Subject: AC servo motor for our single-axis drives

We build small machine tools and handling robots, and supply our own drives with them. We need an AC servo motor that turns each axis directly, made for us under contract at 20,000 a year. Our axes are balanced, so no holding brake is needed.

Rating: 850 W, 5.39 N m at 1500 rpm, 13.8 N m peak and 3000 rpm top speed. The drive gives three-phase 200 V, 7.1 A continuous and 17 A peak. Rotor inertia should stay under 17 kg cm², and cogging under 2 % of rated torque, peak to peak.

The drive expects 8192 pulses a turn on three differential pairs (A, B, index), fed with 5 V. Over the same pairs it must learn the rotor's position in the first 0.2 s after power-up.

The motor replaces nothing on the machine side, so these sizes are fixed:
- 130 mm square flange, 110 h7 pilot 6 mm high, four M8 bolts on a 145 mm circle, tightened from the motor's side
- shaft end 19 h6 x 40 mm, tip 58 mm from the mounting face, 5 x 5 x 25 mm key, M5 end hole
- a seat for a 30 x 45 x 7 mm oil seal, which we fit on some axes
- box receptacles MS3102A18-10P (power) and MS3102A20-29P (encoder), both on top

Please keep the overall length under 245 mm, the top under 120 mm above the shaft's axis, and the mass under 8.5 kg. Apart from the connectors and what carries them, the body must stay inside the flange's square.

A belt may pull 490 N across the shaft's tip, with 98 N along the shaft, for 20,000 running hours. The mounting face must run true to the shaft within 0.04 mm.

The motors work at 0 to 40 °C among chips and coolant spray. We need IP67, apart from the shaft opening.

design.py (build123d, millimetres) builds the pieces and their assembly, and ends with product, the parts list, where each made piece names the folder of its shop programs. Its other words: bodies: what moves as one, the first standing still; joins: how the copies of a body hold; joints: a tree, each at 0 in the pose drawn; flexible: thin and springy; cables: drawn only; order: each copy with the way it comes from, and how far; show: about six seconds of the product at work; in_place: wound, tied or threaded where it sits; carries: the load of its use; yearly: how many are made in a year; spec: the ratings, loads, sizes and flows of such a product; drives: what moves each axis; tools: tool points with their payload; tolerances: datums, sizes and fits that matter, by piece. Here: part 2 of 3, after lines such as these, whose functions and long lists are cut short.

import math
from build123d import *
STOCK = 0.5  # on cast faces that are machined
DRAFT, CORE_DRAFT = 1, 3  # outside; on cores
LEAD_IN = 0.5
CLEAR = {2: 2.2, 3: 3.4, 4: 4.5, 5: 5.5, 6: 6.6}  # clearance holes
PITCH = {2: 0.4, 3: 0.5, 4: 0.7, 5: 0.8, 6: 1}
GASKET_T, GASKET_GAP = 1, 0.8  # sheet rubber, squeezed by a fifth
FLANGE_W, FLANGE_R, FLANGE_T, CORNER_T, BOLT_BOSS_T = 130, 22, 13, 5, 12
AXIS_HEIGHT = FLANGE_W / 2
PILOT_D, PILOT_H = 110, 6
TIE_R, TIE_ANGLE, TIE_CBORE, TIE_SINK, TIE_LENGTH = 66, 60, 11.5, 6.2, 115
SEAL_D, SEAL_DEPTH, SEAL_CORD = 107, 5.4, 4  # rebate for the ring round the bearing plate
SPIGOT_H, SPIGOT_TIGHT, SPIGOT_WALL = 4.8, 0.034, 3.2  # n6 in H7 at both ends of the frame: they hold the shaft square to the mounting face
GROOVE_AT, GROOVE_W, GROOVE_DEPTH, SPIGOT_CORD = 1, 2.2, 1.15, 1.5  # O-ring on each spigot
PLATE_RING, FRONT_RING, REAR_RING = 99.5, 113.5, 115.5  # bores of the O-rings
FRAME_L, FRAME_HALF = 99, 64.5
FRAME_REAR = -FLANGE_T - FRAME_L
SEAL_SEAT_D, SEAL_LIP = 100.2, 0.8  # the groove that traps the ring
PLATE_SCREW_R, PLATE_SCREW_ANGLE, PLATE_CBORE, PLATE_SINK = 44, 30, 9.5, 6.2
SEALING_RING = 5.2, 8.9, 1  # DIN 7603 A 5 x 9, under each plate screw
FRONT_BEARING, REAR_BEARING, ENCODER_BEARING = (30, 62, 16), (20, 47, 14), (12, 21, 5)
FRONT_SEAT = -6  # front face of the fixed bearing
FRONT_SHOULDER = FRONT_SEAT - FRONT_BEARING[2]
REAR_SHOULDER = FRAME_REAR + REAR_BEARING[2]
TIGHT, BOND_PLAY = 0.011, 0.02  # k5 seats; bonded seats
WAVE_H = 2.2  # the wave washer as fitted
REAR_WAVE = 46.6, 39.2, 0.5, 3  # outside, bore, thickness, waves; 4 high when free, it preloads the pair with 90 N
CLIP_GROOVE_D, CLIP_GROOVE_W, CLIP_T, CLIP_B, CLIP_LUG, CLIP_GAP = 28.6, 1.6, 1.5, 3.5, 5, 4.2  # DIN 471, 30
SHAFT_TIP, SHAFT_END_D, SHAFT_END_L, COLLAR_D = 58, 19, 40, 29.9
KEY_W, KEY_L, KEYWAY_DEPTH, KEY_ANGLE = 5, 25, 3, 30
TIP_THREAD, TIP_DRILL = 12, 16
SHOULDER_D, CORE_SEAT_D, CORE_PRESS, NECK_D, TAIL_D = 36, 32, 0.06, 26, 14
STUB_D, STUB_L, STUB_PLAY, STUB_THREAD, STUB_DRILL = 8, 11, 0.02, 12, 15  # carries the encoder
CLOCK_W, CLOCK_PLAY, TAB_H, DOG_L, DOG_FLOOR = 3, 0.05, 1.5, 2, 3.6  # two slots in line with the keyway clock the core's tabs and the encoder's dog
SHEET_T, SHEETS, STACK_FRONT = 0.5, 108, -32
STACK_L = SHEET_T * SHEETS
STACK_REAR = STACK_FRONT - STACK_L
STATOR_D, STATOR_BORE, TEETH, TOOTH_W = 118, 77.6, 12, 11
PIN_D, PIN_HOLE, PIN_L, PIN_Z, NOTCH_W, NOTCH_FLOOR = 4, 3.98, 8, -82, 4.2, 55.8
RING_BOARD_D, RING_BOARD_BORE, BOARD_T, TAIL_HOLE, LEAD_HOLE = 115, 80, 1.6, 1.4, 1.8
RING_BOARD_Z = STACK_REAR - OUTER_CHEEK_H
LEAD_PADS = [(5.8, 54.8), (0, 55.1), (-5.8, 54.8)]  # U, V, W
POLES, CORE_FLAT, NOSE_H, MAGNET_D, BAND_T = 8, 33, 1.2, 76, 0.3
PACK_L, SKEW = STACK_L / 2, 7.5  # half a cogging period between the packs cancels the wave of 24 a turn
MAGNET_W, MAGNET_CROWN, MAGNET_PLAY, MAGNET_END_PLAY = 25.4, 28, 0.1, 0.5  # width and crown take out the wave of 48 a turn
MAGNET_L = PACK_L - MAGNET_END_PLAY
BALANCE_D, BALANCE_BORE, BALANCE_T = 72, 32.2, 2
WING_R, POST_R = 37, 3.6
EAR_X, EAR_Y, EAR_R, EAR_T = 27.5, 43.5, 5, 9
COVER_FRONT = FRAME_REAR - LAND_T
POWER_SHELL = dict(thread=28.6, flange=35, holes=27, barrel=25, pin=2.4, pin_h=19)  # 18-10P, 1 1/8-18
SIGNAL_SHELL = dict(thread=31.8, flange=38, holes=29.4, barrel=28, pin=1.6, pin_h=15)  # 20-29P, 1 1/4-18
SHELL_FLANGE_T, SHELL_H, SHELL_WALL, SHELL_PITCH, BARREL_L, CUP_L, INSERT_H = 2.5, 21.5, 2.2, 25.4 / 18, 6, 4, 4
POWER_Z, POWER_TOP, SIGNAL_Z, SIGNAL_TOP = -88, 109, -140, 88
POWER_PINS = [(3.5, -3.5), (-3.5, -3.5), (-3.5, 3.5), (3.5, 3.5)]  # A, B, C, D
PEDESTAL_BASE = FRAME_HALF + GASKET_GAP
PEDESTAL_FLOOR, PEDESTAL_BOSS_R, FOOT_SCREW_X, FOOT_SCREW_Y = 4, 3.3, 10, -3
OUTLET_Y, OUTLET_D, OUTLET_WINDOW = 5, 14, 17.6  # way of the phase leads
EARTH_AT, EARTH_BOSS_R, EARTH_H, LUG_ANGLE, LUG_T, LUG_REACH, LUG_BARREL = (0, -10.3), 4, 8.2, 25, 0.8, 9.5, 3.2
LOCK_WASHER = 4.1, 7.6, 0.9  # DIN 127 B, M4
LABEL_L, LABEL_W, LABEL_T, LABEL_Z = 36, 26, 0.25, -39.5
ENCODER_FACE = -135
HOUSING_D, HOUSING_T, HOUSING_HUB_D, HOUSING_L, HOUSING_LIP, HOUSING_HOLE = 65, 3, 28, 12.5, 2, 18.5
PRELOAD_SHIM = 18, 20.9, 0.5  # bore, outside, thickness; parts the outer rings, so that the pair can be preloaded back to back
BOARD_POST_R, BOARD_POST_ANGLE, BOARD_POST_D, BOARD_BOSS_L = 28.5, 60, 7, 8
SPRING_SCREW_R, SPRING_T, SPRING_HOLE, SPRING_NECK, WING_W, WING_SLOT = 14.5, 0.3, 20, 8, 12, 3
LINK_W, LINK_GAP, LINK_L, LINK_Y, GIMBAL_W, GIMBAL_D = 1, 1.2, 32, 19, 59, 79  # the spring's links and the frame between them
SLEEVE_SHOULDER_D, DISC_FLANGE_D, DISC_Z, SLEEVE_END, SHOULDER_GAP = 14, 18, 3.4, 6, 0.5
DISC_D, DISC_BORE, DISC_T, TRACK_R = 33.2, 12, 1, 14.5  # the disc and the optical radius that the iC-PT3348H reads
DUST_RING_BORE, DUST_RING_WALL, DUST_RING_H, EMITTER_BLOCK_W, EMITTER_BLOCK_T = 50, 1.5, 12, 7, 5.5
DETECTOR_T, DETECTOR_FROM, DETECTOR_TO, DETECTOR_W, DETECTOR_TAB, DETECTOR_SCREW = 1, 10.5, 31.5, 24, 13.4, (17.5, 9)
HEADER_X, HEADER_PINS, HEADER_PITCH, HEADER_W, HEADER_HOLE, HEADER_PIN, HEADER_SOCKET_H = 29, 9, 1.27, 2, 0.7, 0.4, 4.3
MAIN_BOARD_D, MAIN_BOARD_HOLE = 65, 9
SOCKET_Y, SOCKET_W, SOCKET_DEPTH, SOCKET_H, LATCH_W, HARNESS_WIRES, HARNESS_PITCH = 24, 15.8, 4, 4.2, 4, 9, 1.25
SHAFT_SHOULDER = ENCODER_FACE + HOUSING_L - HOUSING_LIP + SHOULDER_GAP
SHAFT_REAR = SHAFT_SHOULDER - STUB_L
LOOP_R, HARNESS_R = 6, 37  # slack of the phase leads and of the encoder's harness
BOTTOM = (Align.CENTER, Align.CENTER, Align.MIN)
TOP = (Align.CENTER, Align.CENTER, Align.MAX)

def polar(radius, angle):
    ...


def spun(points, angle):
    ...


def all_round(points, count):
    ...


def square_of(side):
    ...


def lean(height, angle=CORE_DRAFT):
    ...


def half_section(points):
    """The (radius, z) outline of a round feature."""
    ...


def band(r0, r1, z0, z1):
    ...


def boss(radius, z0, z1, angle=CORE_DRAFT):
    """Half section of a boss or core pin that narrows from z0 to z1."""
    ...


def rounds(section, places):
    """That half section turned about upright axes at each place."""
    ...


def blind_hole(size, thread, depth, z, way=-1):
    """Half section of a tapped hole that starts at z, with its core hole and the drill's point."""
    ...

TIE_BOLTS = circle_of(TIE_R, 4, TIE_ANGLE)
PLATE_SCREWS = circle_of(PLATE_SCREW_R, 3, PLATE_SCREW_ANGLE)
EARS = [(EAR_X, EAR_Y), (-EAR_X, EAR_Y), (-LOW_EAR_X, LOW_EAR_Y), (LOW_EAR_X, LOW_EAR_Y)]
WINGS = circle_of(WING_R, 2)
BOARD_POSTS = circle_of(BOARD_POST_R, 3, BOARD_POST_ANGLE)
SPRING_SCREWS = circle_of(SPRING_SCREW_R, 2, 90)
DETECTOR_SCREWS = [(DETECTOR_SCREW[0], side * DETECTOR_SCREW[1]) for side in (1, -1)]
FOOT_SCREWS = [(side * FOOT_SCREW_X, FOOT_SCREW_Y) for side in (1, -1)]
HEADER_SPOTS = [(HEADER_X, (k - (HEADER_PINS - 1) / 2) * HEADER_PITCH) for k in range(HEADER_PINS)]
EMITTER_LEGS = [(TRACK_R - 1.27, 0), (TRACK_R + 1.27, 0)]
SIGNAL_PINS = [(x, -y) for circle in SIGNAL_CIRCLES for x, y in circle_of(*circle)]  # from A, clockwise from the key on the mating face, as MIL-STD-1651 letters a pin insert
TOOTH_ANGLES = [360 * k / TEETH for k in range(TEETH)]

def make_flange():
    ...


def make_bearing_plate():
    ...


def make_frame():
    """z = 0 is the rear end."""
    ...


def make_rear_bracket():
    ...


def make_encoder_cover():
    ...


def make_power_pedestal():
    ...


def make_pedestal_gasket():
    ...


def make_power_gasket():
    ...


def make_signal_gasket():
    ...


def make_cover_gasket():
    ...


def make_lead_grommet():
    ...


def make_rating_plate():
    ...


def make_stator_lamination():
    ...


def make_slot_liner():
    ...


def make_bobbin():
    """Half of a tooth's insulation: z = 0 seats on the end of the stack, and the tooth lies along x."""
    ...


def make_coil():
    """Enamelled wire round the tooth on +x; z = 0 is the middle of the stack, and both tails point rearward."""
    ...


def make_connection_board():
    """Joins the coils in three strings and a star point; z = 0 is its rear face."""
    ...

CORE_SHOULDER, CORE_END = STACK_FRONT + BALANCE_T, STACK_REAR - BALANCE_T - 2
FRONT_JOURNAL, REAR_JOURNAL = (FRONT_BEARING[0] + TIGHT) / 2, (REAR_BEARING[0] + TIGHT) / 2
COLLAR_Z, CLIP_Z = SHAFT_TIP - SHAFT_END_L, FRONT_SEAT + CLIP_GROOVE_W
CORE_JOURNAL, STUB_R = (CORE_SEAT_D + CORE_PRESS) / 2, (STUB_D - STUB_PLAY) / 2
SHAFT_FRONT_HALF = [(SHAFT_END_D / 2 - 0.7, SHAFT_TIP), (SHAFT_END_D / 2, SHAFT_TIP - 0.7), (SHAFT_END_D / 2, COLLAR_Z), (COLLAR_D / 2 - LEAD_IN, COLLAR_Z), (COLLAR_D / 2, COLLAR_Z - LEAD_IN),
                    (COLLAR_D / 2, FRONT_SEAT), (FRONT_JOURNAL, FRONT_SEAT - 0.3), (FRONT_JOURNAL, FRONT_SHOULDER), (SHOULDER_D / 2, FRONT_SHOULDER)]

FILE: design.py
SHAFT_REAR_HALF = [(STUB_R - LEAD_IN, SHAFT_REAR), (STUB_R, SHAFT_REAR + LEAD_IN), (STUB_R, SHAFT_SHOULDER), (TAIL_D / 2, SHAFT_SHOULDER), (TAIL_D / 2, FRAME_REAR - 1),
                   (REAR_JOURNAL - LEAD_IN, FRAME_REAR - 1), (REAR_JOURNAL, FRAME_REAR - 1 + LEAD_IN), (REAR_JOURNAL, REAR_SHOULDER), (NECK_D / 2, REAR_SHOULDER), (NECK_D / 2, CORE_END),
                   (CORE_JOURNAL - LEAD_IN, CORE_END), (CORE_JOURNAL, CORE_END + 1.5), (CORE_JOURNAL, CORE_SHOULDER), (SHOULDER_D / 2, CORE_SHOULDER)]
SHAFT_FILLET = 1  # at the foot of the shaft end
CLOCK_SLOTS = [(CORE_END - 2, STACK_FRONT, CORE_SEAT_D / 2 - TAB_H - 0.5), (SHAFT_SHOULDER - 1, SHAFT_SHOULDER + DOG_L + 0.5, DOG_FLOOR)]  # from, to, floor


def make_shaft():
    """The keyway faces +y. The core seat is knurled."""
    with BuildPart() as shaft:
        revolve(half_section([(0, SHAFT_TIP), *SHAFT_FRONT_HALF, *SHAFT_REAR_HALF[::-1], (0, SHAFT_REAR)]), Axis.Z)
        fillet([e for e in shaft.edges().filter_by(GeomType.CIRCLE) if abs(e.arc_center.Z - COLLAR_Z) < 0.01 and e.radius < SHAFT_END_D / 2 + 0.01], SHAFT_FILLET)
        revolve(band(CLIP_GROOVE_D / 2, SHOULDER_D, FRONT_SEAT, CLIP_Z), Axis.Z, mode=Mode.SUBTRACT)
        with BuildSketch(Plane((0, SHAFT_END_D / 2, SHAFT_TIP), x_dir=(0, 0, 1), z_dir=(0, 1, 0))):
            SlotCenterToCenter(2 * KEY_L, KEY_W - TIGHT)
        extrude(amount=-KEYWAY_DEPTH, mode=Mode.SUBTRACT)
        for start, end, floor in CLOCK_SLOTS:
            with BuildSketch(Plane((0, floor, (start + end) / 2), x_dir=(0, 0, 1), z_dir=(0, 1, 0))):
                SlotCenterToCenter(end - start, CLOCK_W + CLOCK_PLAY)
            extrude(amount=SHOULDER_D / 2, mode=Mode.SUBTRACT)
        revolve(blind_hole(5, TIP_THREAD, TIP_DRILL, SHAFT_TIP), Axis.Z, mode=Mode.SUBTRACT)
        revolve(blind_hole(4, STUB_THREAD, STUB_DRILL, SHAFT_REAR, 1), Axis.Z, mode=Mode.SUBTRACT)
        for z, way, mouth in ((SHAFT_TIP, -1, 3), (SHAFT_REAR, 1, 2.5)):  # 60 degree centres
            revolve(half_section([(0, z), (mouth, z), (0, z + way * lean(mouth, 60))]), Axis.Z, mode=Mode.SUBTRACT)
    return shaft.part


def rotor_outline():
    """Eight flat seats, half the skew off the tab, with a nose between each two that sets the magnets."""
    half = (MAGNET_W + MAGNET_PLAY) / 2
    return spun(all_round([(CORE_FLAT + NOSE_H, -half), (CORE_FLAT, -half), (CORE_FLAT, half), (CORE_FLAT + NOSE_H, half)], POLES), -SKEW / 2)


def make_rotor_lamination():
    """The rear pack is turned over about the tab, which gives the skew"""
    with BuildPart() as sheet:
        with BuildSketch():
            Polygon(*rotor_outline(), align=None)
            Circle(CORE_SEAT_D / 2, mode=Mode.SUBTRACT)
            with Locations((0, CORE_SEAT_D / 2)):
                RectangleRounded(CLOCK_W, 2 * TAB_H, 0.4)
        extrude(amount=SHEET_T)
    return sheet.part


def make_balance_ring():
    """Bonded to each end of the stack: stops the magnets, and is drilled when the rotor is balanced"""
    with BuildPart() as ring:
        with BuildSketch():
            Circle(BALANCE_D / 2)
            Circle(BALANCE_BORE / 2, mode=Mode.SUBTRACT)
        extrude(amount=BALANCE_T)
    return ring.part


def make_magnet():
    with BuildPart() as magnet:
        with BuildSketch():
            with Locations((CORE_FLAT, 0)):
                Rectangle(MAGNET_D, MAGNET_W, align=(Align.MIN, Align.CENTER))
            with Locations((MAGNET_D / 2 - MAGNET_CROWN, 0)):
                Circle(MAGNET_CROWN, mode=Mode.INTERSECT)
        extrude(amount=MAGNET_L)
    return magnet.part


def make_magnet_band():
    """Wound tight over one pack: it lies on the crowns and spans the gaps between them."""
    with BuildSketch() as crowns:
        RegularPolygon(MAGNET_D / 2 - MAGNET_CROWN, POLES)
        offset(amount=MAGNET_CROWN)
    with BuildPart() as tape:
        with BuildSketch():
            offset(crowns.sketch, amount=BAND_T)
            add(crowns.sketch, mode=Mode.SUBTRACT)
        extrude(amount=MAGNET_L)
    return tape.part


# ---------------------------------------------------------------- encoder

def housing_casting():
    """z = 0 is the face toward the disc; the hub points to -z."""
    seat, end = ENCODER_BEARING[1] / 2 - STOCK, -HOUSING_L - STOCK
    with BuildPart() as casting:
        revolve(boss(HOUSING_D / 2, STOCK, -HOUSING_T), Axis.Z)
        with BuildSketch(Plane.XY.offset(-HOUSING_T)):  # clears the header's pins
            with Locations((HOUSING_D / 2, 0)):
                RectangleRounded(2 * (HOUSING_D / 2 - HEADER_X + 2), DETECTOR_TAB, 1.5)
        extrude(amount=HOUSING_T + STOCK, taper=CORE_DRAFT, mode=Mode.SUBTRACT)
        with BuildSketch(Plane.XY.offset(-HOUSING_T)):
            Circle(HOUSING_HUB_D / 2)
            SlotCenterToCenter(2 * SPRING_SCREW_R, BOARD_POST_D, rotation=90)
        extrude(amount=end + HOUSING_T, taper=2)
        add(rounds(boss(BOARD_POST_D / 2, -HOUSING_T, -BOARD_BOSS_L), BOARD_POSTS))
        lip = HOUSING_LIP - HOUSING_L + STOCK
        revolve(half_section([(0, STOCK), (seat + 0.2, STOCK), (seat - 0.4, lip), (HOUSING_HOLE / 2 - 0.3, lip), (HOUSING_HOLE / 2 - 0.6, end), (0, end)]), Axis.Z, mode=Mode.SUBTRACT)
    return casting.part


HOUSING_SEAT_R = (ENCODER_BEARING[1] + BOND_PLAY) / 2
HOUSING_SEAT = [(HOUSING_SEAT_R + LEAD_IN, 0), (HOUSING_SEAT_R, -LEAD_IN), (HOUSING_SEAT_R, HOUSING_LIP - HOUSING_L), (HOUSING_HOLE / 2, HOUSING_LIP - HOUSING_L), (HOUSING_HOLE / 2, -HOUSING_L - 0.6)]


def make_encoder_housing():
    with BuildPart() as housing:
        add(housing_casting())
        split(bisect_by=Plane.XY, keep=Keep.BOTTOM)
        split(bisect_by=Plane.XY.offset(-HOUSING_L), keep=Keep.TOP)
        revolve(half_section([(0, 0), *HOUSING_SEAT, (0, -HOUSING_L - 0.6)]), Axis.Z, mode=Mode.SUBTRACT)
        with Locations(*BOARD_POSTS, *SPRING_SCREWS):
            Hole(3 / 2)
        with Locations(*DETECTOR_SCREWS):
            Hole(2 / 2)
    return housing.part


SLEEVE_FRONT, SLEEVE_SHOULDER = HOUSING_LIP - HOUSING_L, HOUSING_LIP - HOUSING_L + 2 * ENCODER_BEARING[2] + PRELOAD_SHIM[2]
SLEEVE_R, DISC_PILOT_R = (ENCODER_BEARING[0] - BOND_PLAY) / 2, DISC_BORE / 2 - 0.15  # the disc is centred by its track, with its index over the dog, before the glue sets
DOG_END = SLEEVE_FRONT - SHOULDER_GAP - DOG_L
SLEEVE_JOURNAL = [(SLEEVE_R - 0.6, DOG_END), (SLEEVE_R - 0.3, DOG_END + 0.3), (SLEEVE_R - 0.3, SLEEVE_FRONT), (SLEEVE_R, SLEEVE_FRONT + 0.3), (SLEEVE_R, SLEEVE_SHOULDER), (SLEEVE_SHOULDER_D / 2, SLEEVE_SHOULDER), (SLEEVE_SHOULDER_D / 2, DISC_Z - 2),
                  (DISC_FLANGE_D / 2, DISC_Z - 2), (DISC_FLANGE_D / 2, DISC_Z)]
SLEEVE_PILOT = [(DISC_PILOT_R - 0.3, SLEEVE_END), (DISC_PILOT_R, SLEEVE_END - 0.3), (DISC_PILOT_R, DISC_Z), (DISC_FLANGE_D / 2, DISC_Z)]
SLEEVE_BORE_END = ENCODER_FACE - SHAFT_REAR


def make_encoder_shaft():
    """The centre screw clamps the floor of its bore against the motor shaft's end, and leaves the bearings' preload alone; its dog, on +y, clocks it to the poles."""
    bore = [(CLEAR[4] / 2, SLEEVE_END), (CLEAR[4] / 2, SLEEVE_BORE_END), (STUB_D / 2, SLEEVE_BORE_END), (STUB_D / 2, DOG_END + 0.4), (STUB_D / 2 + 0.4, DOG_END)]
    with BuildPart() as sleeve:
        revolve(half_section([*SLEEVE_JOURNAL, *SLEEVE_PILOT[-2::-1], *bore]), Axis.Z)
        with BuildSketch(Plane.XY.offset(SLEEVE_FRONT)):
            Circle(SLEEVE_R + 1)
            Rectangle(CLOCK_W, SLEEVE_R + 2, align=(Align.CENTER, Align.MIN), mode=Mode.SUBTRACT)
        extrude(amount=DOG_END - SLEEVE_FRONT, mode=Mode.SUBTRACT)
    return sleeve.part


def make_encoder_spring():
    """Two crossed pairs of slender links, with a frame between them: stiff against turning, and soft along and across the shaft. The slots trim the commutation angle."""
    with BuildSketch() as moat:  # frees the hub and the inner links from the frame
        Circle(HOUSING_HUB_D / 2 + LINK_GAP)
        Rectangle(SPRING_NECK + 2 * LINK_GAP, 2 * LINK_Y - LINK_W)
        with GridLocations(0, 2 * LINK_Y - LINK_W - LINK_GAP, 1, 2):
            SlotOverall(LINK_L, LINK_GAP)
        Circle(HOUSING_HUB_D / 2, mode=Mode.SUBTRACT)
        Rectangle(SPRING_NECK, 2 * LINK_Y, mode=Mode.SUBTRACT)
        fillet([v for v in moat.vertices() if abs(v.X) < HOUSING_HUB_D / 4], 0.6)
    with BuildPart() as spring:
        with BuildSketch() as outline:
            Circle(GIMBAL_D / 2)
            Rectangle(GIMBAL_W + 2 * (LINK_GAP + LINK_W), GIMBAL_D + 1, mode=Mode.INTERSECT)
            Rectangle(2 * WING_R + 7, WING_W)
            fillet(outline.vertices(), 2)
            add(moat.sketch, mode=Mode.SUBTRACT)
            with GridLocations(0, 2 * LINK_Y + LINK_W + LINK_GAP, 1, 2):
                SlotOverall(LINK_L, LINK_GAP, mode=Mode.SUBTRACT)
            with GridLocations(GIMBAL_W + LINK_GAP, 0, 2, 1):
                SlotOverall(LINK_L + WING_W - SPRING_NECK, LINK_GAP, rotation=90, mode=Mode.SUBTRACT)
            Circle(SPRING_HOLE / 2, mode=Mode.SUBTRACT)
            with Locations(*SPRING_SCREWS):
                Circle(3.2 / 2, mode=Mode.SUBTRACT)
            with Locations(*WINGS):
                SlotCenterToCenter(WING_SLOT, CLEAR[3], rotation=90, mode=Mode.SUBTRACT)
        extrude(amount=SPRING_T)
    return spring.part


def make_code_disc():
    with BuildPart() as disc:
        Cylinder(DISC_D / 2, DISC_T, align=BOTTOM)
        Hole(DISC_BORE / 2)
    return disc.part


def make_emitter_ring():
    """Shuts the disc in against dust, holds the emitter over its track, and carries the main board."""
    inner, outer, under = DUST_RING_BORE / 2, DUST_RING_BORE / 2 + DUST_RING_WALL, DUST_RING_H - EMITTER_BLOCK_T
    with BuildPart() as ring:
        with BuildSketch(Plane.XY.offset(DUST_RING_H)):
            Circle(outer + 0.2)
            with PolarLocations(BOARD_POST_R - 1, 3, BOARD_POST_ANGLE):
                SlotCenterToCenter(2, BOARD_POST_D - 0.4)
        extrude(amount=-DUST_RING_H, taper=0.7)
        revolve(boss(inner + 0.1, 0, DUST_RING_H, 0.7), Axis.Z, mode=Mode.SUBTRACT)
        with BuildSketch(Plane.XY.offset(DUST_RING_H)):
            with Locations((TRACK_R, 0)):
                Circle(EMITTER_BLOCK_W / 2)
                Rectangle(inner - TRACK_R + 0.6, 3, align=(Align.MIN, Align.CENTER))
        extrude(amount=-EMITTER_BLOCK_T, taper=1)
        add(rounds(half_section([(0, DUST_RING_H), (2, DUST_RING_H), (1.98, DUST_RING_H - 1.1), (1.6, DUST_RING_H - 1.1), (1.55, under), (0, under)]), [(TRACK_R, 0)]), mode=Mode.SUBTRACT)
        add(rounds(boss(CLEAR[3] / 2 + 0.1, 0, DUST_RING_H, 0.7), BOARD_POSTS), mode=Mode.SUBTRACT)
        with BuildSketch():  # the detector board passes under the wall
            with Locations((inner, 0)):
                Rectangle(6, DETECTOR_TAB + 0.6)
        extrude(amount=DETECTOR_T + 0.3, taper=3, mode=Mode.SUBTRACT)
    return ring.part


def detector_outline():
    neck = DETECTOR_SCREW[0] + 3.5
    side = [(DETECTOR_FROM, DETECTOR_W / 2), (neck, DETECTOR_W / 2), (neck + 2.5, DETECTOR_TAB / 2), (DETECTOR_TO, DETECTOR_TAB / 2)]
    return [(x, -y) for x, y in side] + side[::-1]


def make_detector_board():
    with BuildPart() as board:
        with BuildSketch():
            Polygon(*detector_outline(), align=None)
            with Locations(*DETECTOR_SCREWS):
                Circle(CLEAR[2] / 2, mode=Mode.SUBTRACT)
            with Locations(*HEADER_SPOTS):
                Circle(HEADER_HOLE / 2, mode=Mode.SUBTRACT)
        extrude(amount=DETECTOR_T)
    return board.part


def make_main_board():
    with BuildPart() as board:
        with BuildSketch():
            Circle(MAIN_BOARD_D / 2)
            Circle(MAIN_BOARD_HOLE / 2, mode=Mode.SUBTRACT)
            with Locations(*BOARD_POSTS):
                Circle(3.2 / 2, mode=Mode.SUBTRACT)
            with Locations(*HEADER_SPOTS):
                Circle(HEADER_HOLE / 2, mode=Mode.SUBTRACT)
            with Locations(*EMITTER_LEGS):
                Circle(0.9 / 2, mode=Mode.SUBTRACT)
        extrude(amount=BOARD_T)
    return board.part


# ---------------------------------------------------------------- bought parts

def cap_screw(size, length):
    head, key = {4: (7, 3), 5: (8.5, 4), 6: (10, 5)}[size]
    r, c = size / 2, size / 10
    with BuildPart() as screw:
        revolve(half_section([(0, -length), (r - c, -length), (r, c - length), (r, 0), (head / 2, 0), (head / 2, size - c), (head / 2 - c, size), (0, size)]), Axis.Z)
        with BuildSketch(Plane.XY.offset(size)):
            RegularPolygon(key / 2, 6, major_radius=False)
        extrude(amount=-0.55 * size, mode=Mode.SUBTRACT)
    return screw.part


def pan_screw(size, length):
    head, height = {2: (4, 1.6), 3: (5.6, 2.4)}[size]
    r, c = size / 2, size / 10
    with BuildPart() as screw:
        revolve(half_section([(0, -length), (r - c, -length), (r, c - length), (r, 0), (head / 2, 0), (head / 2, height), (0, height)]), Axis.Z)
        fillet(screw.edges().filter_by(GeomType.CIRCLE).sort_by(Axis.Z)[-1], 0.6 * height)
        with BuildSketch(Plane.XY.offset(height)):
            Rectangle(size, size / 5)
            Rectangle(size / 5, size)
        extrude(amount=-0.55 * height, mode=Mode.SUBTRACT)
    return screw.part


def inner_ring(bore, outside, width):
    r, land = bore / 2, bore / 2 + 0.16 * (outside - bore)
    with BuildPart() as ring:
        revolve(half_section([(r + 0.3, 0), (land, 0), (land, width), (r + 0.3, width), (r, width - 0.3), (r, 0.3)]), Axis.Z)
        with Locations((0, 0, width / 2)):  # the raceway
            Torus((bore + outside) / 4, 0.15 * (outside - bore) + 0.03, mode=Mode.SUBTRACT)
    return ring.part


def outer_ring(bore, outside, width):
    """With both shields, and the row of balls as one ring"""
    r, land, gap = outside / 2, outside / 2 - 0.15 * (outside - bore), bore / 2 + 0.16 * (outside - bore) + 0.3
    with BuildPart() as ring:
        revolve(half_section([(gap, 0.3), (land, 0.3), (land, 0), (r - 0.3, 0), (r, 0.3), (r, width - 0.3), (r - 0.3, width), (land, width), (land, width - 0.3), (gap, width - 0.3)]), Axis.Z)
        with Locations((0, 0, width / 2)):
            Torus((bore + outside) / 4, 0.15 * (outside - bore))
    return ring.part


def o_ring(bore, cord):
    with BuildPart() as ring:
        Torus((bore + cord) / 2, cord / 2)
    return ring.part


def flat_washer(bore, outside, thickness):
    with BuildPart() as washer:
        Cylinder(outside / 2, thickness, align=BOTTOM)
        Hole(bore / 2)
    return washer.part


def wave_washer(outside, bore, thickness, waves):
    wave = (WAVE_H - thickness) / 2
    edges = [Edge.make_spline([(*polar(d / 2, a), wave + polar(wave, waves * a)[0]) for a in range(0, 360, 5)], periodic=True) for d in (bore, outside)]
    with BuildPart() as washer:
        extrude(Face.make_surface_from_curves(*edges), amount=thickness, dir=(0, 0, 1))
    return washer.part


def make_circlip():
    inner, across = CLIP_GROOVE_D / 2, CLIP_GAP / 2 + 2
    with BuildPart() as ring:
        with BuildSketch():
            with Locations((0, 0.2 * CLIP_B)):
                Circle(inner + 0.8 * CLIP_B)
            with Locations((0, -0.6 * inner)):
                Rectangle(CLIP_GAP + 8, inner, align=(Align.CENTER, Align.MAX))
            Circle(inner + CLIP_LUG, mode=Mode.INTERSECT)
            Circle(inner, mode=Mode.SUBTRACT)
            Rectangle(CLIP_GAP, 2 * inner, align=(Align.CENTER, Align.MAX), mode=Mode.SUBTRACT)
            with Locations((-across, -inner - 2.4), (across, -inner - 2.4)):
                Circle(1, mode=Mode.SUBTRACT)
        extrude(amount=CLIP_T)
    return ring.part


def make_key():
    with BuildPart() as key:
        Box(KEY_L, KEY_W, KEY_W, align=BOTTOM)
        chamfer(key.edges(), 0.3)
    return key.part


def make_stator_pin():
    with BuildPart() as pin:
        Cylinder(PIN_D / 2, PIN_L, align=BOTTOM)
        chamfer(pin.edges().filter_by(GeomType.CIRCLE), 0.4)
    return pin.part


def receptacle_shell(shell):
    """z = 0 is the underside of the flange; the key stands at +x. The coupling thread is a row of rings"""
    crest, bore = shell["thread"] / 2, shell["thread"] / 2 - SHELL_WALL
    root, first = crest - 0.8, SHELL_H - 2.5 - 11 * SHELL_PITCH
    thread = [(r, first + (k + f) * SHELL_PITCH) for k in range(11) for r, f in ((root, 0.1), (crest, 0.45), (crest, 0.55), (root, 0.9))]
    with BuildPart() as body:
        with BuildSketch():
            RectangleRounded(shell["flange"], shell["flange"], 3.5)
        extrude(amount=SHELL_FLANGE_T)
        revolve(half_section([(0, -BARREL_L), (shell["barrel"] / 2, -BARREL_L), (shell["barrel"] / 2, 0), (root, 0), *thread, (root, SHELL_H - 0.4), (root - 0.4, SHELL_H), (0, SHELL_H)]), Axis.Z)
        revolve(half_section([(0, -BARREL_L), (bore - 1.5, -BARREL_L), (bore - 1.5, INSERT_H), (bore, INSERT_H), (bore, SHELL_H), (0, SHELL_H)]), Axis.Z, mode=Mode.SUBTRACT)
        with Locations((bore, 0, INSERT_H)):
            Box(2.4, 2, SHELL_H - INSERT_H - 1.5, align=BOTTOM)
        with Locations(*square_of(shell["holes"])):
            Hole(3.2 / 2)
    return body.part


def receptacle_insert(shell, pins):
    with BuildPart() as insert:
        with BuildSketch(Plane.XY.offset(-BARREL_L)):
            Circle(shell["thread"] / 2 - SHELL_WALL - 1.5)
            with Locations(*pins):
                Circle(shell["pin"] / 2, mode=Mode.SUBTRACT)
        extrude(amount=BARREL_L + INSERT_H)
    return insert.part


def receptacle_pin(shell):
    with BuildPart() as pin:
        with Locations((0, 0, -BARREL_L - CUP_L)):
            Cylinder(shell["pin"] / 2, BARREL_L + CUP_L + shell["pin_h"], align=BOTTOM)
        fillet(pin.edges().filter_by(GeomType.CIRCLE).sort_by(Axis.Z)[-1], 0.45 * shell["pin"])
    return pin.part


def make_earth_lug():
    with BuildPart() as lug:
        with BuildSketch():
            Circle(3.6)
            Rectangle(LUG_REACH, 2.4, align=(Align.MIN, Align.CENTER))
            Circle(4.3 / 2, mode=Mode.SUBTRACT)
        extrude(amount=LUG_T)
        with BuildSketch(Plane.YZ.offset(LUG_REACH)):
            with Locations((0, LUG_BARREL / 2 + 0.1)):
                Circle(LUG_BARREL / 2)
        extrude(amount=-5)
    return lug.part


def make_emitter():
    with BuildPart() as lamp:
        Cylinder(3.8 / 2, 1, align=BOTTOM)
        Cylinder(3 / 2, 5.2, align=BOTTOM)
        fillet(lamp.edges().filter_by(GeomType.CIRCLE).sort_by(Axis.Z)[-1], 1.4)
        with GridLocations(2.54, 1, 2, 1):
            Box(0.5, 0.5, BOARD_T + 1, align=TOP)
    return lamp.part


def make_header():
    """Stands on the detector board, and its pins enter the socket under the main board."""
    with BuildPart() as header:
        Box(HEADER_W, HEADER_PINS * HEADER_PITCH, DUST_RING_H - DETECTOR_T - HEADER_SOCKET_H - 0.5, align=BOTTOM)
        with BuildSketch(Plane.XY.offset(-DETECTOR_T - 1)):
            with GridLocations(1, HEADER_PITCH, 1, HEADER_PINS):
                Rectangle(HEADER_PIN, HEADER_PIN)
        extrude(amount=DUST_RING_H)
    return header.part

def make_header_socket():
    with BuildPart() as socket:
        Box(HEADER_W + 0.4, HEADER_PINS * HEADER_PITCH + 0.5, HEADER_SOCKET_H, align=TOP)
        with GridLocations(1, HEADER_PITCH, 1, HEADER_PINS):
            Box(HEADER_PIN, HEADER_PIN, BOARD_T + 1, align=BOTTOM)
            with Locations((0, 0, -0.4)):
                Box(HEADER_PIN + 0.25, HEADER_PIN + 0.25, HEADER_SOCKET_H, align=TOP, mode=Mode.SUBTRACT)
    return socket.part


def make_harness_socket():
    """Its mouth faces +y, and the plug's latch hooks over the ridge on top."""
    with BuildPart() as socket:
        Box(SOCKET_W, SOCKET_DEPTH, SOCKET_H, align=BOTTOM)
        with Locations((0, 1, SOCKET_H / 2)):
            Box(SOCKET_W - 2, SOCKET_DEPTH, SOCKET_H - 1.2, mode=Mode.SUBTRACT)
        with Locations((0, 0.6, SOCKET_H)):
            Box(LATCH_W, 1, 0.45, align=BOTTOM)
    return socket.part


def make_harness_plug():
    with BuildPart() as plug:
        with Locations((0, -1, SOCKET_H / 2)):
            Box(SOCKET_W - 2, 5.7, SOCKET_H - 1.2, align=(Align.CENTER, Align.MIN, Align.CENTER))
        with BuildSketch(Plane.YZ):
            with Locations((0, SOCKET_H)):
                Polygon((4.7, -0.6), (4.7, 1), (-1, 1), (-1, 0.6), (-0.2, 0.05), (0.05, 0.05), (0.05, 0.55), (3.9, 0.55), (3.9, -0.6), align=None)
        extrude(amount=LATCH_W / 2, both=True)
    return plug.part


# ---------------------------------------------------------------- places

MOTOR = Pos(0, 0, AXIS_HEIGHT) * Rot(90, 0, 0)
ROTOR = MOTOR * Rot(0, 0, KEY_ANGLE)
OVER = Rot(0, 180, 0)
BRACKET = MOTOR * Pos(0, 0, FRAME_REAR) * OVER
COVER = MOTOR * Pos(0, 0, COVER_FRONT) * OVER
ENCODER = MOTOR * Pos(0, 0, ENCODER_FACE) * OVER
MAIN_BOARD = ENCODER * Pos(0, 0, DUST_RING_H)
PEDESTAL = Pos(0, -POWER_Z, AXIS_HEIGHT + PEDESTAL_BASE)
LUG = PEDESTAL * Pos(*EARTH_AT, EARTH_H) * Rot(0, 0, LUG_ANGLE)
POWER = Pos(0, -POWER_Z, AXIS_HEIGHT + POWER_TOP - SHELL_H)
SIGNAL = Pos(0, -SIGNAL_Z, AXIS_HEIGHT + SIGNAL_TOP - SHELL_H)
UNDER = Pos(0, 0, -(GASKET_T + GASKET_GAP) / 2)
GROOVE_MID = GROOVE_AT + GROOVE_W / 2
SPIGOT_LANDS = GROOVE_AT / 2, (GROOVE_AT + GROOVE_W + SPIGOT_H) / 2
PACK_ANGLES = (-SKEW / 2, SKEW / 2)
ROTOR_PACKS = [ROTOR * Pos(0, 0, STACK_FRONT - PACK_L) * face for face in (Pos(), OVER)]

if __name__ == "__main__":
    stator_sheet, rotor_sheet, bobbin, coil, magnet, balance_ring = make_stator_lamination(), make_rotor_lamination(), make_bobbin(), make_coil(), make_magnet(), make_balance_ring()
    tie_bolt, plate_screw, m4_long, m4_short = cap_screw(6, TIE_LENGTH), cap_screw(5, 16), cap_screw(4, 16), cap_screw(4, 10)
    m3_short, m3_long, m2 = pan_screw(3, 8), pan_screw(3, 20), pan_screw(2, 4)
    power_pin, signal_pin = receptacle_pin(POWER_SHELL), receptacle_pin(SIGNAL_SHELL)
    sealing_ring, liner, magnet_band = flat_washer(*SEALING_RING), make_slot_liner(), make_magnet_band()
    magnet_rows = [ROTOR * Pos(0, 0, STACK_FRONT - (k + 0.5) * PACK_L - MAGNET_L / 2) * Rot(0, 0, turn) for k, turn in enumerate(PACK_ANGLES)]
    small_inner, small_outer = inner_ring(*ENCODER_BEARING), outer_ring(*ENCODER_BEARING)
    small_seats = [ENCODER * Pos(0, 0, HOUSING_LIP - HOUSING_L + k * (ENCODER_BEARING[2] + PRELOAD_SHIM[2])) for k in range(2)]
    assembly = Compound(children=[
        MOTOR * Pos(0, 0, FRAME_REAR) * make_frame(),  # Frame-1
        MOTOR * make_flange(),  # Flange-1
        MOTOR * make_bearing_plate(),  # Bearing plate-1
        BRACKET * make_rear_bracket(),  # Rear bracket-1
        COVER * make_encoder_cover(),  # Encoder cover-1
        COVER * UNDER * make_cover_gasket(),  # Cover gasket-1
        MOTOR * Pos(0, 0, PILOT_H - SEAL_LIP - SEAL_CORD / 2) * o_ring(PLATE_RING, SEAL_CORD),  # Plate O-ring-1
        MOTOR * Pos(0, 0, -FLANGE_T - GROOVE_MID) * o_ring(FRONT_RING, SPIGOT_CORD),  # Front O-ring-1
        BRACKET * Pos(0, 0, -GROOVE_MID) * o_ring(REAR_RING, SPIGOT_CORD),  # Rear O-ring-1
        *[MOTOR * Pos(x, y, -TIE_SINK) * tie_bolt for x, y in TIE_BOLTS],  # Tie bolt
        *[MOTOR * Pos(x, y, PILOT_H - PLATE_SINK) * sealing_ring for x, y in PLATE_SCREWS],  # Sealing ring
        *[MOTOR * Pos(x, y, PILOT_H - PLATE_SINK + SEALING_RING[2]) * plate_screw for x, y in PLATE_SCREWS],  # Plate screw
        *[COVER * Pos(x, y, EAR_T) * m4_long for x, y in EARS],  # Cover screw
        Pos(0, -LABEL_Z, AXIS_HEIGHT + FRAME_HALF) * make_rating_plate(),  # Rating plate-1
        *[MOTOR * Pos(0, 0, STACK_REAR + k * SHEET_T) * stator_sheet for k in range(SHEETS)],  # Stator lamination
        *[MOTOR * Pos(0, 0, STACK_REAR) * Rot(0, 0, a) * liner for a in TOOTH_ANGLES],  # Slot liner
        *[MOTOR * Pos(0, 0, z) * Rot(0, 0, a) * Rot(flip, 0, 0) * bobbin for z, flip in ((STACK_FRONT, 0), (STACK_REAR, 180)) for a in TOOTH_ANGLES],  # Bobbin
        *[MOTOR * Pos(0, 0, STACK_FRONT - STACK_L / 2) * Rot(0, 0, a) * coil for a in TOOTH_ANGLES],  # Stator coil
        MOTOR * Pos(0, 0, RING_BOARD_Z - BOARD_T) * make_connection_board(),  # Connection board-1
        Pos(0, -PIN_Z, AXIS_HEIGHT + FRAME_HALF - PIN_L) * make_stator_pin(),  # Stator pin-1
        ROTOR * make_shaft(),  # Shaft-1
        ROTOR * Pos(0, SHAFT_END_D / 2 - KEYWAY_DEPTH, SHAFT_TIP - KEY_L / 2) * Rot(-90, 0, 90) * make_key(),  # Key-1
        *[pack * Pos(0, 0, k * SHEET_T) * rotor_sheet for pack in ROTOR_PACKS for k in range(SHEETS // 2)],  # Rotor lamination
        *[ROTOR * Pos(0, 0, z) * balance_ring for z in (STACK_FRONT, STACK_REAR - BALANCE_T)],  # Balance ring
        *[row * Rot(0, 0, 360 * k / POLES) * magnet for row in magnet_rows for k in range(POLES)],  # Rotor magnet
        *[row * magnet_band for row in magnet_rows],  # Magnet band
        MOTOR * Pos(0, 0, FRONT_SHOULDER) * inner_ring(*FRONT_BEARING),  # Front bearing inner ring-1
        MOTOR * Pos(0, 0, FRONT_SHOULDER) * outer_ring(*FRONT_BEARING),  # Front bearing outer ring-1
        MOTOR * Pos(0, 0, FRAME_REAR) * inner_ring(*REAR_BEARING),  # Rear bearing inner ring-1
        MOTOR * Pos(0, 0, FRAME_REAR) * outer_ring(*REAR_BEARING),  # Rear bearing outer ring-1
        ROTOR * Pos(0, 0, FRONT_SEAT) * make_circlip(),  # Circlip-1
        BRACKET * wave_washer(*REAR_WAVE),  # Rear wave washer-1
        PEDESTAL * make_power_pedestal(),  # Power pedestal-1
        PEDESTAL * UNDER * make_pedestal_gasket(),  # Pedestal gasket-1
        PEDESTAL * Pos(0, OUTLET_Y, -GASKET_GAP) * make_lead_grommet(),  # Lead grommet-1
        *[PEDESTAL * Pos(x, y, PEDESTAL_FLOOR) * m4_short for x, y in FOOT_SCREWS],  # Pedestal screw
        LUG * make_earth_lug(),  # Earth lug-1
        PEDESTAL * Pos(*EARTH_AT, EARTH_H + LUG_T) * flat_washer(*LOCK_WASHER),  # Earth washer-1
        PEDESTAL * Pos(*EARTH_AT, EARTH_H + LUG_T + LOCK_WASHER[2]) * m4_short,  # Earth screw-1
        POWER * UNDER * make_power_gasket(),  # Power gasket-1
        POWER * receptacle_shell(POWER_SHELL),  # Power receptacle-1
        POWER * receptacle_insert(POWER_SHELL, POWER_PINS),  # Power insert-1
        *[POWER * Pos(x, y) * power_pin for x, y in POWER_PINS],  # Power contact
        SIGNAL * UNDER * make_signal_gasket(),  # Signal gasket-1
        SIGNAL * receptacle_shell(SIGNAL_SHELL),  # Signal receptacle-1
        SIGNAL * receptacle_insert(SIGNAL_SHELL, SIGNAL_PINS),  # Signal insert-1
        *[SIGNAL * Pos(x, y) * signal_pin for x, y in SIGNAL_PINS],  # Signal contact
        *[at * Pos(x, y, SHELL_FLANGE_T) * m3_short for at, shell in ((POWER, POWER_SHELL), (SIGNAL, SIGNAL_SHELL)) for x, y in square_of(shell["holes"])],  # Receptacle screw
        ENCODER * make_encoder_housing(),  # Encoder housing-1
        *[at * small_inner for at in small_seats],  # Encoder bearing inner ring
        *[at * small_outer for at in small_seats],  # Encoder bearing outer ring
        small_seats[0] * Pos(0, 0, ENCODER_BEARING[2]) * flat_washer(*PRELOAD_SHIM),  # Encoder shim-1
        ROTOR * Pos(0, 0, ENCODER_FACE) * OVER * make_encoder_shaft(),  # Encoder shaft-1
        ENCODER * Pos(0, 0, DISC_Z) * make_code_disc(),  # Code disc-1
        ENCODER * Pos(0, 0, SLEEVE_END) * m4_long,  # Centre screw, thread lock-1
        ENCODER * Pos(0, 0, -HOUSING_L - SPRING_T) * make_encoder_spring(),  # Encoder spring-1
        *[ENCODER * Pos(x, y, -HOUSING_L - SPRING_T) * OVER * m3_short for x, y in SPRING_SCREWS],  # Spring screw
        *[ENCODER * Pos(x, y, -HOUSING_L) * m3_short for x, y in WINGS],  # Wing screw
        ENCODER * make_detector_board(),  # Detector board-1
        *[ENCODER * Pos(x, y, DETECTOR_T) * m2 for x, y in DETECTOR_SCREWS],  # Detector screw
        ENCODER * Pos(HEADER_X, 0, DETECTOR_T) * make_header(),  # Stacking header-1
        ENCODER * make_emitter_ring(),  # Emitter ring-1
        MAIN_BOARD * Pos(TRACK_R, 0) * OVER * make_emitter(),  # Emitter-1
        MAIN_BOARD * make_main_board(),  # Encoder board-1
        MAIN_BOARD * Pos(HEADER_X, 0) * make_header_socket(),  # Header socket-1
        *[MAIN_BOARD * Pos(x, y, BOARD_T) * m3_long for x, y in BOARD_POSTS],  # Board screw
        MAIN_BOARD * Pos(0, SOCKET_Y, BOARD_T) * make_harness_socket(),  # Harness socket-1
        MAIN_BOARD * Pos(0, SOCKET_Y, BOARD_T) * make_harness_plug(),  # Harness plug-1
    ])


def spot(place, x=0, y=0, z=0):
    return [round(v, 3) for v in (place * Pos(x, y, z)).position]


def copies(name, last, first=1):
    return [f"{name}-{k}" for k in range(first, last + 1)]


def made(folder, material, finish, **more):
    return {"folder": folder, "material": material, "finish": finish, **more}


def fit(radius, z, size, **more):
    return {"at": [radius, 0, z], "size": size, **more}


def put(names, way, travel):
    return {"put": [names] if isinstance(names, str) else names, "from": way, "travel": travel}


def wire(d, colour, *stations):
    return {"d": d, "finish": f"{colour} plastic", "through": [["stator", at, way] for at, way in stations]}


FRONT, REAR, UP, DOWN = [0, -1, 0], [0, 1, 0], [0, 0, 1], [0, 0, -1]
STATOR_SHEETS, ROTOR_SHEETS, COILS, MAGNETS = copies("Stator lamination", SHEETS), copies("Rotor lamination", SHEETS), copies("Stator coil", TEETH), copies("Rotor magnet", 2 * POLES)
FRONT_BOBBINS, REAR_BOBBINS = copies("Bobbin", TEETH), copies("Bobbin", 2 * TEETH, TEETH + 1)
LINERS, BANDS, PACKS = copies("Slot liner", TEETH), copies("Magnet band", 2), (ROTOR_SHEETS[:SHEETS // 2], ROTOR_SHEETS[SHEETS // 2:])
POWER_UNIT = ["Power receptacle-1", "Power insert-1", *copies("Power contact", len(POWER_PINS))]
SIGNAL_UNIT = ["Signal receptacle-1", "Signal insert-1", *copies("Signal contact", len(SIGNAL_PINS))]
POWER_NAME, SIGNAL_NAME = "box receptacle MS3102A18-10P, 4 pins, 500 V 23 A", "box receptacle MS3102A20-29P, 17 pins, 13 A"
BIG_BEARING = "deep-groove ball bearing 6206-2Z, 30 x 62 x 16"
BLACK, RUBBER, OLIVE = "black paint", "black rubber", "#2b2e22 paint"
CUP_Z = -BARREL_L - CUP_L


def phase_lead(colour, pad, pin, centre, first, sweep, low, high):
    """From its pad up through the grommet, and round a loop in the pedestal, so that the receptacle lifts out for soldering."""
    way, loop = math.copysign(90, sweep), []
    for k, (z, climb) in enumerate([(low, 0), ((low + high) / 2, (high - low) / 15), (high, 0)]):
        x, y = polar(LOOP_R, first + k * way)
        loop.append((spot(PEDESTAL, centre[0] + x, centre[1] + y, z), spot(Pos(), *polar(1, first + (k + 1) * way), climb)))
    (x, y, z), (dx, dy, _) = loop[0]
    riser = [([x - LOOP_R * dx, y - LOOP_R * dy, z - drop], UP) for drop in (low + 2.5, LOOP_R)]
    dx, dy = polar(1, first + sweep + way)
    cup = spot(PEDESTAL, pin[0] - dx * POWER_SHELL["pin"] / 2, pin[1] - dy * POWER_SHELL["pin"] / 2, high)
    return wire(2, colour, (spot(MOTOR, *pad, RING_BOARD_Z), FRONT), *riser, *loop, (cup, spot(Pos(), dx, dy)))


def harness_wire(k, colour, pin):
    """From the plug round the encoder's side and back: enough slack to draw the cover off and reach the plug."""
    radius, spread, back = HARNESS_R + 1 - k // 3, 5.5 + k % 3, ENCODER_FACE - 9.5

    def round_encoder(angle, z, way):
        return spot(MOTOR, *polar(radius, angle), z), spot(Rot(90, 0, 0), *polar(1, angle + 90 * way))

    return wire(0.9, colour, (spot(MAIN_BOARD, (HARNESS_WIRES // 2 - k) * HARNESS_PITCH, SOCKET_Y + 4.7, BOARD_T + SOCKET_H / 2), UP),
                round_encoder(55, back - spread, -1), round_encoder(0, back - spread, -1), (spot(MOTOR, radius - 0.5, -spread, back), FRONT),
                round_encoder(0, back + spread, 1), round_encoder(55, back + spread, 1), (spot(SIGNAL, *pin, CUP_Z), UP))


# Supply. The drive, its fuses, its contactor and the stop button are in the machine's cabinet.
#   Motor rail: three-phase 200 V from the drive, 7.1 A rated and 17 A peak, on power pins A, B, C (23 A). Three 1.25 mm2 ETFE leads
#     reach U, V and W of the connection board, which strings four coils to a phase and joins them in star. The solder cups are sleeved.
#   Earth: power pin D, by a 1.25 mm2 lead to its own screw in the pedestal, whose bare sole is screwed to a bare patch of the frame.
#   Encoder rail: 5 V, 0.15 A from the drive on signal pins H (+5 V) and G (0 V). The nine-wire harness reaches the encoder board,
#     which feeds the detector through the stacking header. Pins A to F carry A, B and index as RS-422 pairs; J is frame ground.
#     The detector, an iC-PT3348H, regulates the emitter, divides each of the disc's 2048 lines by four, and reads the pole tracks U, V and W.
#     For 0.24 s after power-up a reset timer and a multiplexer on the encoder board put U, V and W on the three pairs
#   There is no brake, fan or thermal sensor: the drive limits the current by its own model of the winding's heat.
PHASE_LEADS = [phase_lead("red", LEAD_PADS[0], POWER_PINS[0], (-4, -0.3), 100, 195, 7.9, 14.8),
               phase_lead("white", LEAD_PADS[1], POWER_PINS[1], (5, -0.1), 110, -225, 8.2, 12.6),
               phase_lead("blue", LEAD_PADS[2], POWER_PINS[2], (3.6, 7), 270, 270, 11.2, 13.3)]
EARTH_LOOP = [((12.5, 5, 8.2), 105, -0.2), ((-3.5, 12.5, 5.5), 190, -0.1), ((-12.5, 2, 11.5), 300, 0.7)]  # place, heading, climb; of the four leads it is the last to go taut
EARTH_LEAD = wire(2, "green", (spot(LUG, LUG_REACH, 0, LUG_BARREL / 2), spot(Pos(), *polar(1, LUG_ANGLE))),
                  *[(spot(PEDESTAL, *at), spot(Pos(), *polar(1, heading), climb)) for at, heading, climb in EARTH_LOOP],
                  (spot(POWER * Pos(*POWER_PINS[3]), *polar(POWER_SHELL["pin"] / 2, 230), CUP_Z + 2.6), spot(Pos(), *polar(1, 50))))
HARNESS_COLOURS = ("blue", "white", "grey", "yellow", "green", "orange", "black", "red", "brown")
HARNESS_PINS = [SIGNAL_PINS["ABCDEFGHJ".index(letter)] for letter in "ABDCEFGHJ"]  # in the plug's order
HARNESS = [harness_wire(k, colour, pin) for k, (colour, pin) in enumerate(zip(HARNESS_COLOURS, HARNESS_PINS))]

product = {
    "name": "AC servo motor, 130 flange, 850 W",
    "yearly": 20000,
    "pieces": {
        "Frame": made("frame", "aluminium 6063-T6", BLACK),
        "Flange": made("flange", "aluminium A380", "aluminium"),  # only its turned faces are bright, and its cast edges are painted black
        "Bearing plate": made("bearing_plate", "aluminium A380", "aluminium"),
        "Rear bracket": made("rear_bracket", "aluminium A380", BLACK),
        "Encoder cover": made("encoder_cover", "aluminium A380", BLACK),
        "Power pedestal": made("power_pedestal", "aluminium A380", BLACK),
        "Cover gasket": made("cover_gasket", "rubber NBR", RUBBER),
        "Pedestal gasket": made("pedestal_gasket", "rubber NBR", RUBBER),
        "Power gasket": made("power_gasket", "rubber NBR", RUBBER),
        "Signal gasket": made("signal_gasket", "rubber NBR", RUBBER),
        "Lead grommet": made("lead_grommet", "rubber NBR", RUBBER),
        "Rating plate": made("rating_plate", "PET", "white plastic"),
        "Stator lamination": made("stator_lamination", "electrical steel M400-50A", "steel"),
        "Slot liner": made("slot_liner", "PET", "white plastic"),  # class F laminate of aramid paper on polyester film
        "Bobbin": made("bobbin", "PBT-GF30 V0", "#e6dcc0 plastic"),
        "Stator coil": made("coil", "copper", "copper"),
        "Connection board": made("connection_board", "FR4", "green"),
        "Shaft": made("shaft", "steel C45", "steel"),
        "Rotor lamination": made("rotor_lamination", "electrical steel M400-50A", "steel"),
        "Balance ring": made("balance_ring", "brass C260", "brass"),
        "Encoder housing": made("encoder_housing", "aluminium A380", "aluminium"),
        "Encoder shaft": made("encoder_shaft", "stainless steel 303", "stainless steel"),
        "Encoder spring": made("encoder_spring", "stainless spring steel 301", "stainless steel", flexible=True),  # a torque arm, which sits without preload
        "Emitter ring": made("emitter_ring", "PBT-GF30", "black plastic"),
        "Detector board": made("detector_board", "FR4", "green"),
        "Encoder board": made("encoder_board", "FR4", "green"),
        "Rotor magnet": {"bought": f"loaf magnet NdFeB N42SH, {MAGNET_W} x 5 x {MAGNET_L}, crown R{MAGNET_CROWN}, nickel plated", "material": "neodymium", "finish": "nickel", "grams": 20.2},
        "Magnet band": {"bought": "epoxy glass banding tape, class F, wound 0.3 thick", "material": "glass fibre and epoxy", "finish": "#cdbf8a plastic", "grams": 3.4},
        "Code disc": {"bought": "chromed glass code disc 33.2 x 12 x 1 for iC-PT3348H, 2048 lines with index and U V W tracks for 8 poles", "material": "glass", "finish": "clear", "grams": 1.9},
        "Emitter": {"bought": "collimated infrared LED 3 mm, 850 nm, 20 mA", "material": "epoxy", "finish": "clear", "grams": 0.1},
        "Stacking header": {"bought": "stacking pin header 1 x 9, 1.27 mm pitch", "material": "PA6-GF30 and brass", "finish": "black plastic", "grams": 0.3},
        "Header socket": {"bought": "pin socket 1 x 9, 1.27 mm pitch, 4.3 high", "material": "PA6-GF30 and brass", "finish": "black plastic", "grams": 0.2},
        "Harness socket": {"bought": "keyed socket JST SM09B-GHS-TB, 9-way, 1 A", "material": "PA6-GF30 and brass", "finish": "#e8e0cc plastic", "grams": 0.3},
        "Harness plug": {"bought": "latching plug JST GHR-09V-S, 9-way, 1 A", "material": "PA6-GF30 and brass", "finish": "white plastic", "grams": 0.3},
        "Power receptacle": {"bought": POWER_NAME, "material": "aluminium", "finish": OLIVE, "grams": 19},
        "Power insert": {"bought": POWER_NAME, "material": "diallyl phthalate", "finish": "black plastic", "grams": 6},
        "Power contact": {"bought": POWER_NAME, "material": "brass", "finish": "silver", "grams": 1},
        "Signal receptacle": {"bought": SIGNAL_NAME, "material": "aluminium", "finish": OLIVE, "grams": 22},
        "Signal insert": {"bought": SIGNAL_NAME, "material": "diallyl phthalate", "finish": "black plastic", "grams": 7.5},
        "Signal contact": {"bought": SIGNAL_NAME, "material": "brass", "finish": "gold", "grams": 0.45},
        "Earth lug": {"bought": "bare ring terminal 1.25 mm2, M4", "material": "copper, tinned", "finish": "tin", "grams": 0.6},
        "Earth washer": {"bought": "spring lock washer M4, DIN 127 B, 4.1 x 7.6 x 0.9", "material": "zinc steel", "finish": "zinc steel", "grams": 0.2},
        "Sealing ring": {"bought": "flat sealing ring DIN 7603 5 x 9 x 1, aluminium, for M5", "material": "aluminium", "finish": "aluminium", "grams": 0.1},
        "Front bearing inner ring": {"bought": BIG_BEARING, "material": "bearing steel 100Cr6", "finish": "steel", "grams": 62},
        "Front bearing outer ring": {"bought": BIG_BEARING, "material": "bearing steel 100Cr6", "finish": "steel", "grams": 138},
        "Rear bearing inner ring": {"bought": "BEARING 6204"},
        "Rear bearing outer ring": {"bought": "BEARING 6204"},
        "Encoder bearing inner ring": {"bought": "BEARING 6801"},
        "Encoder bearing outer ring": {"bought": "BEARING 6801"},
        "Encoder shim": {"bought": "shim ring 18 x 20.9 x 0.5, steel, for a 21 mm bore", "material": "steel strip, cold rolled", "finish": "steel", "grams": 0.35},
        "Rear wave washer": {"bought": "wave spring washer for bearing 6204, 46.6 x 39.2 x 0.5, 3 waves, 90 N", "material": "spring steel", "finish": "bright steel", "grams": 2, "flexible": True},
        "Circlip": {"bought": "shaft circlip DIN 471 30 x 1.5, groove 28.6 x 1.6", "material": "spring steel", "finish": "blackened spring steel", "grams": 3.2},
        "Key": {"bought": "square-ended parallel key DIN6885 B 5 x 5 x 25, steel C45", "material": "steel C45", "finish": "bright steel", "grams": 4.9},
        "Stator pin": {"bought": "ISO2338 4x8"},
        "Plate O-ring": {"bought": f"ORING {PLATE_RING}x{SEAL_CORD}"},
        "Front O-ring": {"bought": f"ORING {FRONT_RING}x{SPIGOT_CORD}"},
        "Rear O-ring": {"bought": f"ORING {REAR_RING}x{SPIGOT_CORD}"},
        # All screws but the earth screw go in with medium-strength thread lock
        "Tie bolt": {"bought": f"socket cap through-bolt M6 x {TIE_LENGTH}, class 12.9", "material": "alloy steel 42CrMo4", "finish": "blackened steel", "grams": 28.6,
                     "threads": [{"male": True, "d": 6, "pitch": PITCH[6], "from": [0, 0, 24 - TIE_LENGTH], "to": [0, 0, -TIE_LENGTH]}]},
        "Plate screw": {"bought": "ISO4762 M5x16", "finish": "blackened steel"},
        "Cover screw": {"bought": "ISO4762 M4x16", "finish": "blackened steel"},
        "Centre screw, thread lock": {"bought": "ISO4762 M4x16", "finish": "blackened steel"},
        "Pedestal screw": {"bought": "ISO4762 M4x10", "finish": "zinc steel"},
        "Earth screw": {"bought": "ISO4762 M4x10", "finish": "zinc steel"},
        "Receptacle screw": {"bought": "ISO7045 M3x8", "finish": "brass"},
        "Spring screw": {"bought": "ISO7045 M3x8", "finish": "brass"},
        "Wing screw": {"bought": "ISO7045 M3x8", "finish": "brass"},
        "Board screw": {"bought": "ISO7045 M3x20", "finish": "zinc steel"},
        "Detector screw": {"bought": "ISO7045 M2x4", "finish": "zinc steel"},
    },
    "bodies": {
        "stator": ["Frame-1"],
        "rotor": ["Shaft-1", "Key-1", *ROTOR_SHEETS, *copies("Balance ring", 2), *MAGNETS, *BANDS, "Front bearing inner ring-1", "Rear bearing inner ring-1", "Circlip-1",
                  *copies("Encoder bearing inner ring", 2), "Encoder shaft-1", "Code disc-1", "Centre screw, thread lock-1"],
    },
    "joins": [
        *[[a, b, "glue"] for stack in (STATOR_SHEETS, *PACKS) for a, b in zip(stack, stack[1:])],  # bonding varnish
        *[[sheet, "Frame-1", "press"] for sheet in STATOR_SHEETS],  # shrunk in, with the frame at 150 C; the pin guides the stator in, and backs the fit up
        ["Stator pin-1", "Frame-1", "press"],
        *[[half, STATOR_SHEETS[-1], "glue"] for half in FRONT_BOBBINS],  # the impregnating resin bonds bobbins and coils along the whole tooth
        *[[half, STATOR_SHEETS[0], "glue"] for half in REAR_BOBBINS],
        *[[film, STATOR_SHEETS[SHEETS // 2], "glue"] for film in LINERS],
        *[[winding, half, "linked"] for winding, half in zip(COILS, FRONT_BOBBINS)],
        *[[winding, "Connection board-1", "solder"] for winding in COILS],
        *[[piece, "Shaft-1", "press"] for piece in (*ROTOR_SHEETS, "Front bearing inner ring-1", "Rear bearing inner ring-1", "Key-1")],  # knurl, k5 seats, and a P9 slot
        ["Balance ring-1", PACKS[0][-1], "glue"],
        ["Balance ring-2", PACKS[1][-1], "glue"],
        *[[pole, ROTOR_SHEETS[(1 + 2 * (k // POLES)) * SHEETS // 4], "glue"] for k, pole in enumerate(MAGNETS)],  # each is bonded to all the sheets under it
        *[[BANDS[k // POLES], pole, "glue"] for k, pole in enumerate(MAGNETS)],
        ["Circlip-1", "Shaft-1", "snap"],
        ["Lead grommet-1", "Frame-1", "press"],
        ["Plate O-ring-1", "Bearing plate-1", "press"],  # only stretched into its groove
        ["Rating plate-1", "Frame-1", "glue"],
        *[[piece, insert, "press"] for shell, insert, *contacts in (POWER_UNIT, SIGNAL_UNIT) for piece in (shell, *contacts)],  # as the receptacles are sold
        *[[ring, "Encoder shaft-1", "glue"] for ring in copies("Encoder bearing inner ring", 2)],  # cured with a weight of 20 N on the front ring, which preloads the pair
        *[[ring, "Encoder housing-1", "glue"] for ring in copies("Encoder bearing outer ring", 2)],
        ["Code disc-1", "Encoder shaft-1", "glue"],
        ["Emitter-1", "Encoder board-1", "solder"],
        ["Stacking header-1", "Detector board-1", "solder"],
        ["Header socket-1", "Encoder board-1", "solder"],
        ["Harness socket-1", "Encoder board-1", "solder"],
        ["Harness plug-1", "Harness socket-1", "snap"],
    ],
    "joints": [{"name": "shaft", "type": "hinge", "on": "stator", "moves": "rotor", "at": spot(MOTOR), "axis": FRONT}],
    "drives": [{"joint": "shaft", "by": [STATOR_SHEETS[SHEETS // 2], "Rotor magnet-1"], "rated": 5.39, "peak": 13.8, "speed": 18000, "brake": False}],
    "tools": [{"on": "Shaft-1", "at": spot(MOTOR, z=SHAFT_TIP), "payload_kg": 50}],
    "cables": [*PHASE_LEADS, EARTH_LEAD, *HARNESS],
    "order": [
        {"group": "wound stator", "steps": [
            {"put": STATOR_SHEETS[:1]}, *[put(sheet, FRONT, 2) for sheet in STATOR_SHEETS[1:]],
            put(LINERS, FRONT, 60), put(FRONT_BOBBINS, FRONT, 30), put(REAR_BOBBINS, REAR, 30), *[{"put": [winding], "in_place": "wound"} for winding in COILS],
            put("Connection board-1", REAR, 10)]},  # then dipped in class F resin and baked
        *[{"group": name, "steps": [{"put": pack[:1]}, *[put(sheet, way, 2) for sheet in pack[1:]]]} for name, pack, way in zip(("front pack", "rear pack"), PACKS, (FRONT, REAR))],
        {"group": "rotor", "steps": [
            {"put": ["Shaft-1"]}, put("Balance ring-1", REAR, 110), put("@front pack", REAR, 110), put("@rear pack", REAR, 80),
            *[put(pole, spot(Rot(90, 0, 0), *polar(1, KEY_ANGLE + 360 * k / POLES + PACK_ANGLES[k // POLES])), 10) for k, pole in enumerate(MAGNETS)],
            put("Balance ring-2", REAR, 60), *[{"put": [tape], "in_place": "wound"} for tape in BANDS],
            put(["Rear bearing inner ring-1", "Rear bearing outer ring-1"], REAR, 45)]},
        {"group": "main board", "steps": [{"put": ["Encoder board-1"]}, put(["Emitter-1", "Header socket-1"], FRONT, 10), put("Harness socket-1", REAR, 10)]},
        {"group": "encoder", "steps": [
            {"put": ["Encoder housing-1"]},
            put(["Encoder bearing inner ring-1", "Encoder bearing outer ring-1"], REAR, 15), put("Encoder shim-1", REAR, 15),
            put(["Encoder bearing inner ring-2", "Encoder bearing outer ring-2"], REAR, 15),
            put("Encoder spring-1", FRONT, 10), put(copies("Spring screw", 2), FRONT, 15),
            put("Detector board-1", REAR, 10), put("Stacking header-1", REAR, 10), put(copies("Detector screw", 2), REAR, 10),
            put("Encoder shaft-1", REAR, 25), put("Code disc-1", REAR, 20), put("Emitter ring-1", REAR, 20),
            put("@main board", REAR, 15), put(copies("Board screw", 3), REAR, 25)]},
        {"put": ["Frame-1"]},
        put("Stator pin-1", UP, 12), put("@wound stator", REAR, 105),
        {"group": "bracket", "steps": [{"put": ["Rear bracket-1"]}, put("Rear O-ring-1", FRONT, 20), put("Rear wave washer-1", FRONT, 20)]},
        put("@bracket", REAR, 25),
        {"group": "plate", "steps": [{"put": ["Bearing plate-1"]}, put("Plate O-ring-1", FRONT, 10)]},
        *[{"group": f"sealed screw {k}", "steps": [{"put": [f"Plate screw-{k}"]}, put(f"Sealing ring-{k}", REAR, 20)]} for k in (1, 2, 3)],
        {"group": "flange and rotor", "steps": [
            {"put": ["Flange-1"]}, put("Front O-ring-1", REAR, 20), put(["Front bearing inner ring-1", "Front bearing outer ring-1"], FRONT, 35),
            put("@rotor", REAR, 90), put("Circlip-1", FRONT, 70),  # a sleeve backs the inner ring while the shaft is pressed home
            put("@plate", FRONT, 75), *[put(f"@sealed screw {k}", FRONT, 25) for k in (1, 2, 3)]]},  # 2 N m each
        put("@flange and rotor", FRONT, 150), put(copies("Tie bolt", 4), FRONT, 130),
        put("Lead grommet-1", UP, 10), put("Pedestal gasket-1", UP, 10), put("Power pedestal-1", UP, 10), put(copies("Pedestal screw", 2), UP, 35),
        put("Earth lug-1", UP, 20), put("Earth washer-1", UP, 20), put("Earth screw-1", UP, 25), put("Power gasket-1", UP, 10), put(POWER_UNIT, UP, 15), put(copies("Receptacle screw", 4), UP, 30),
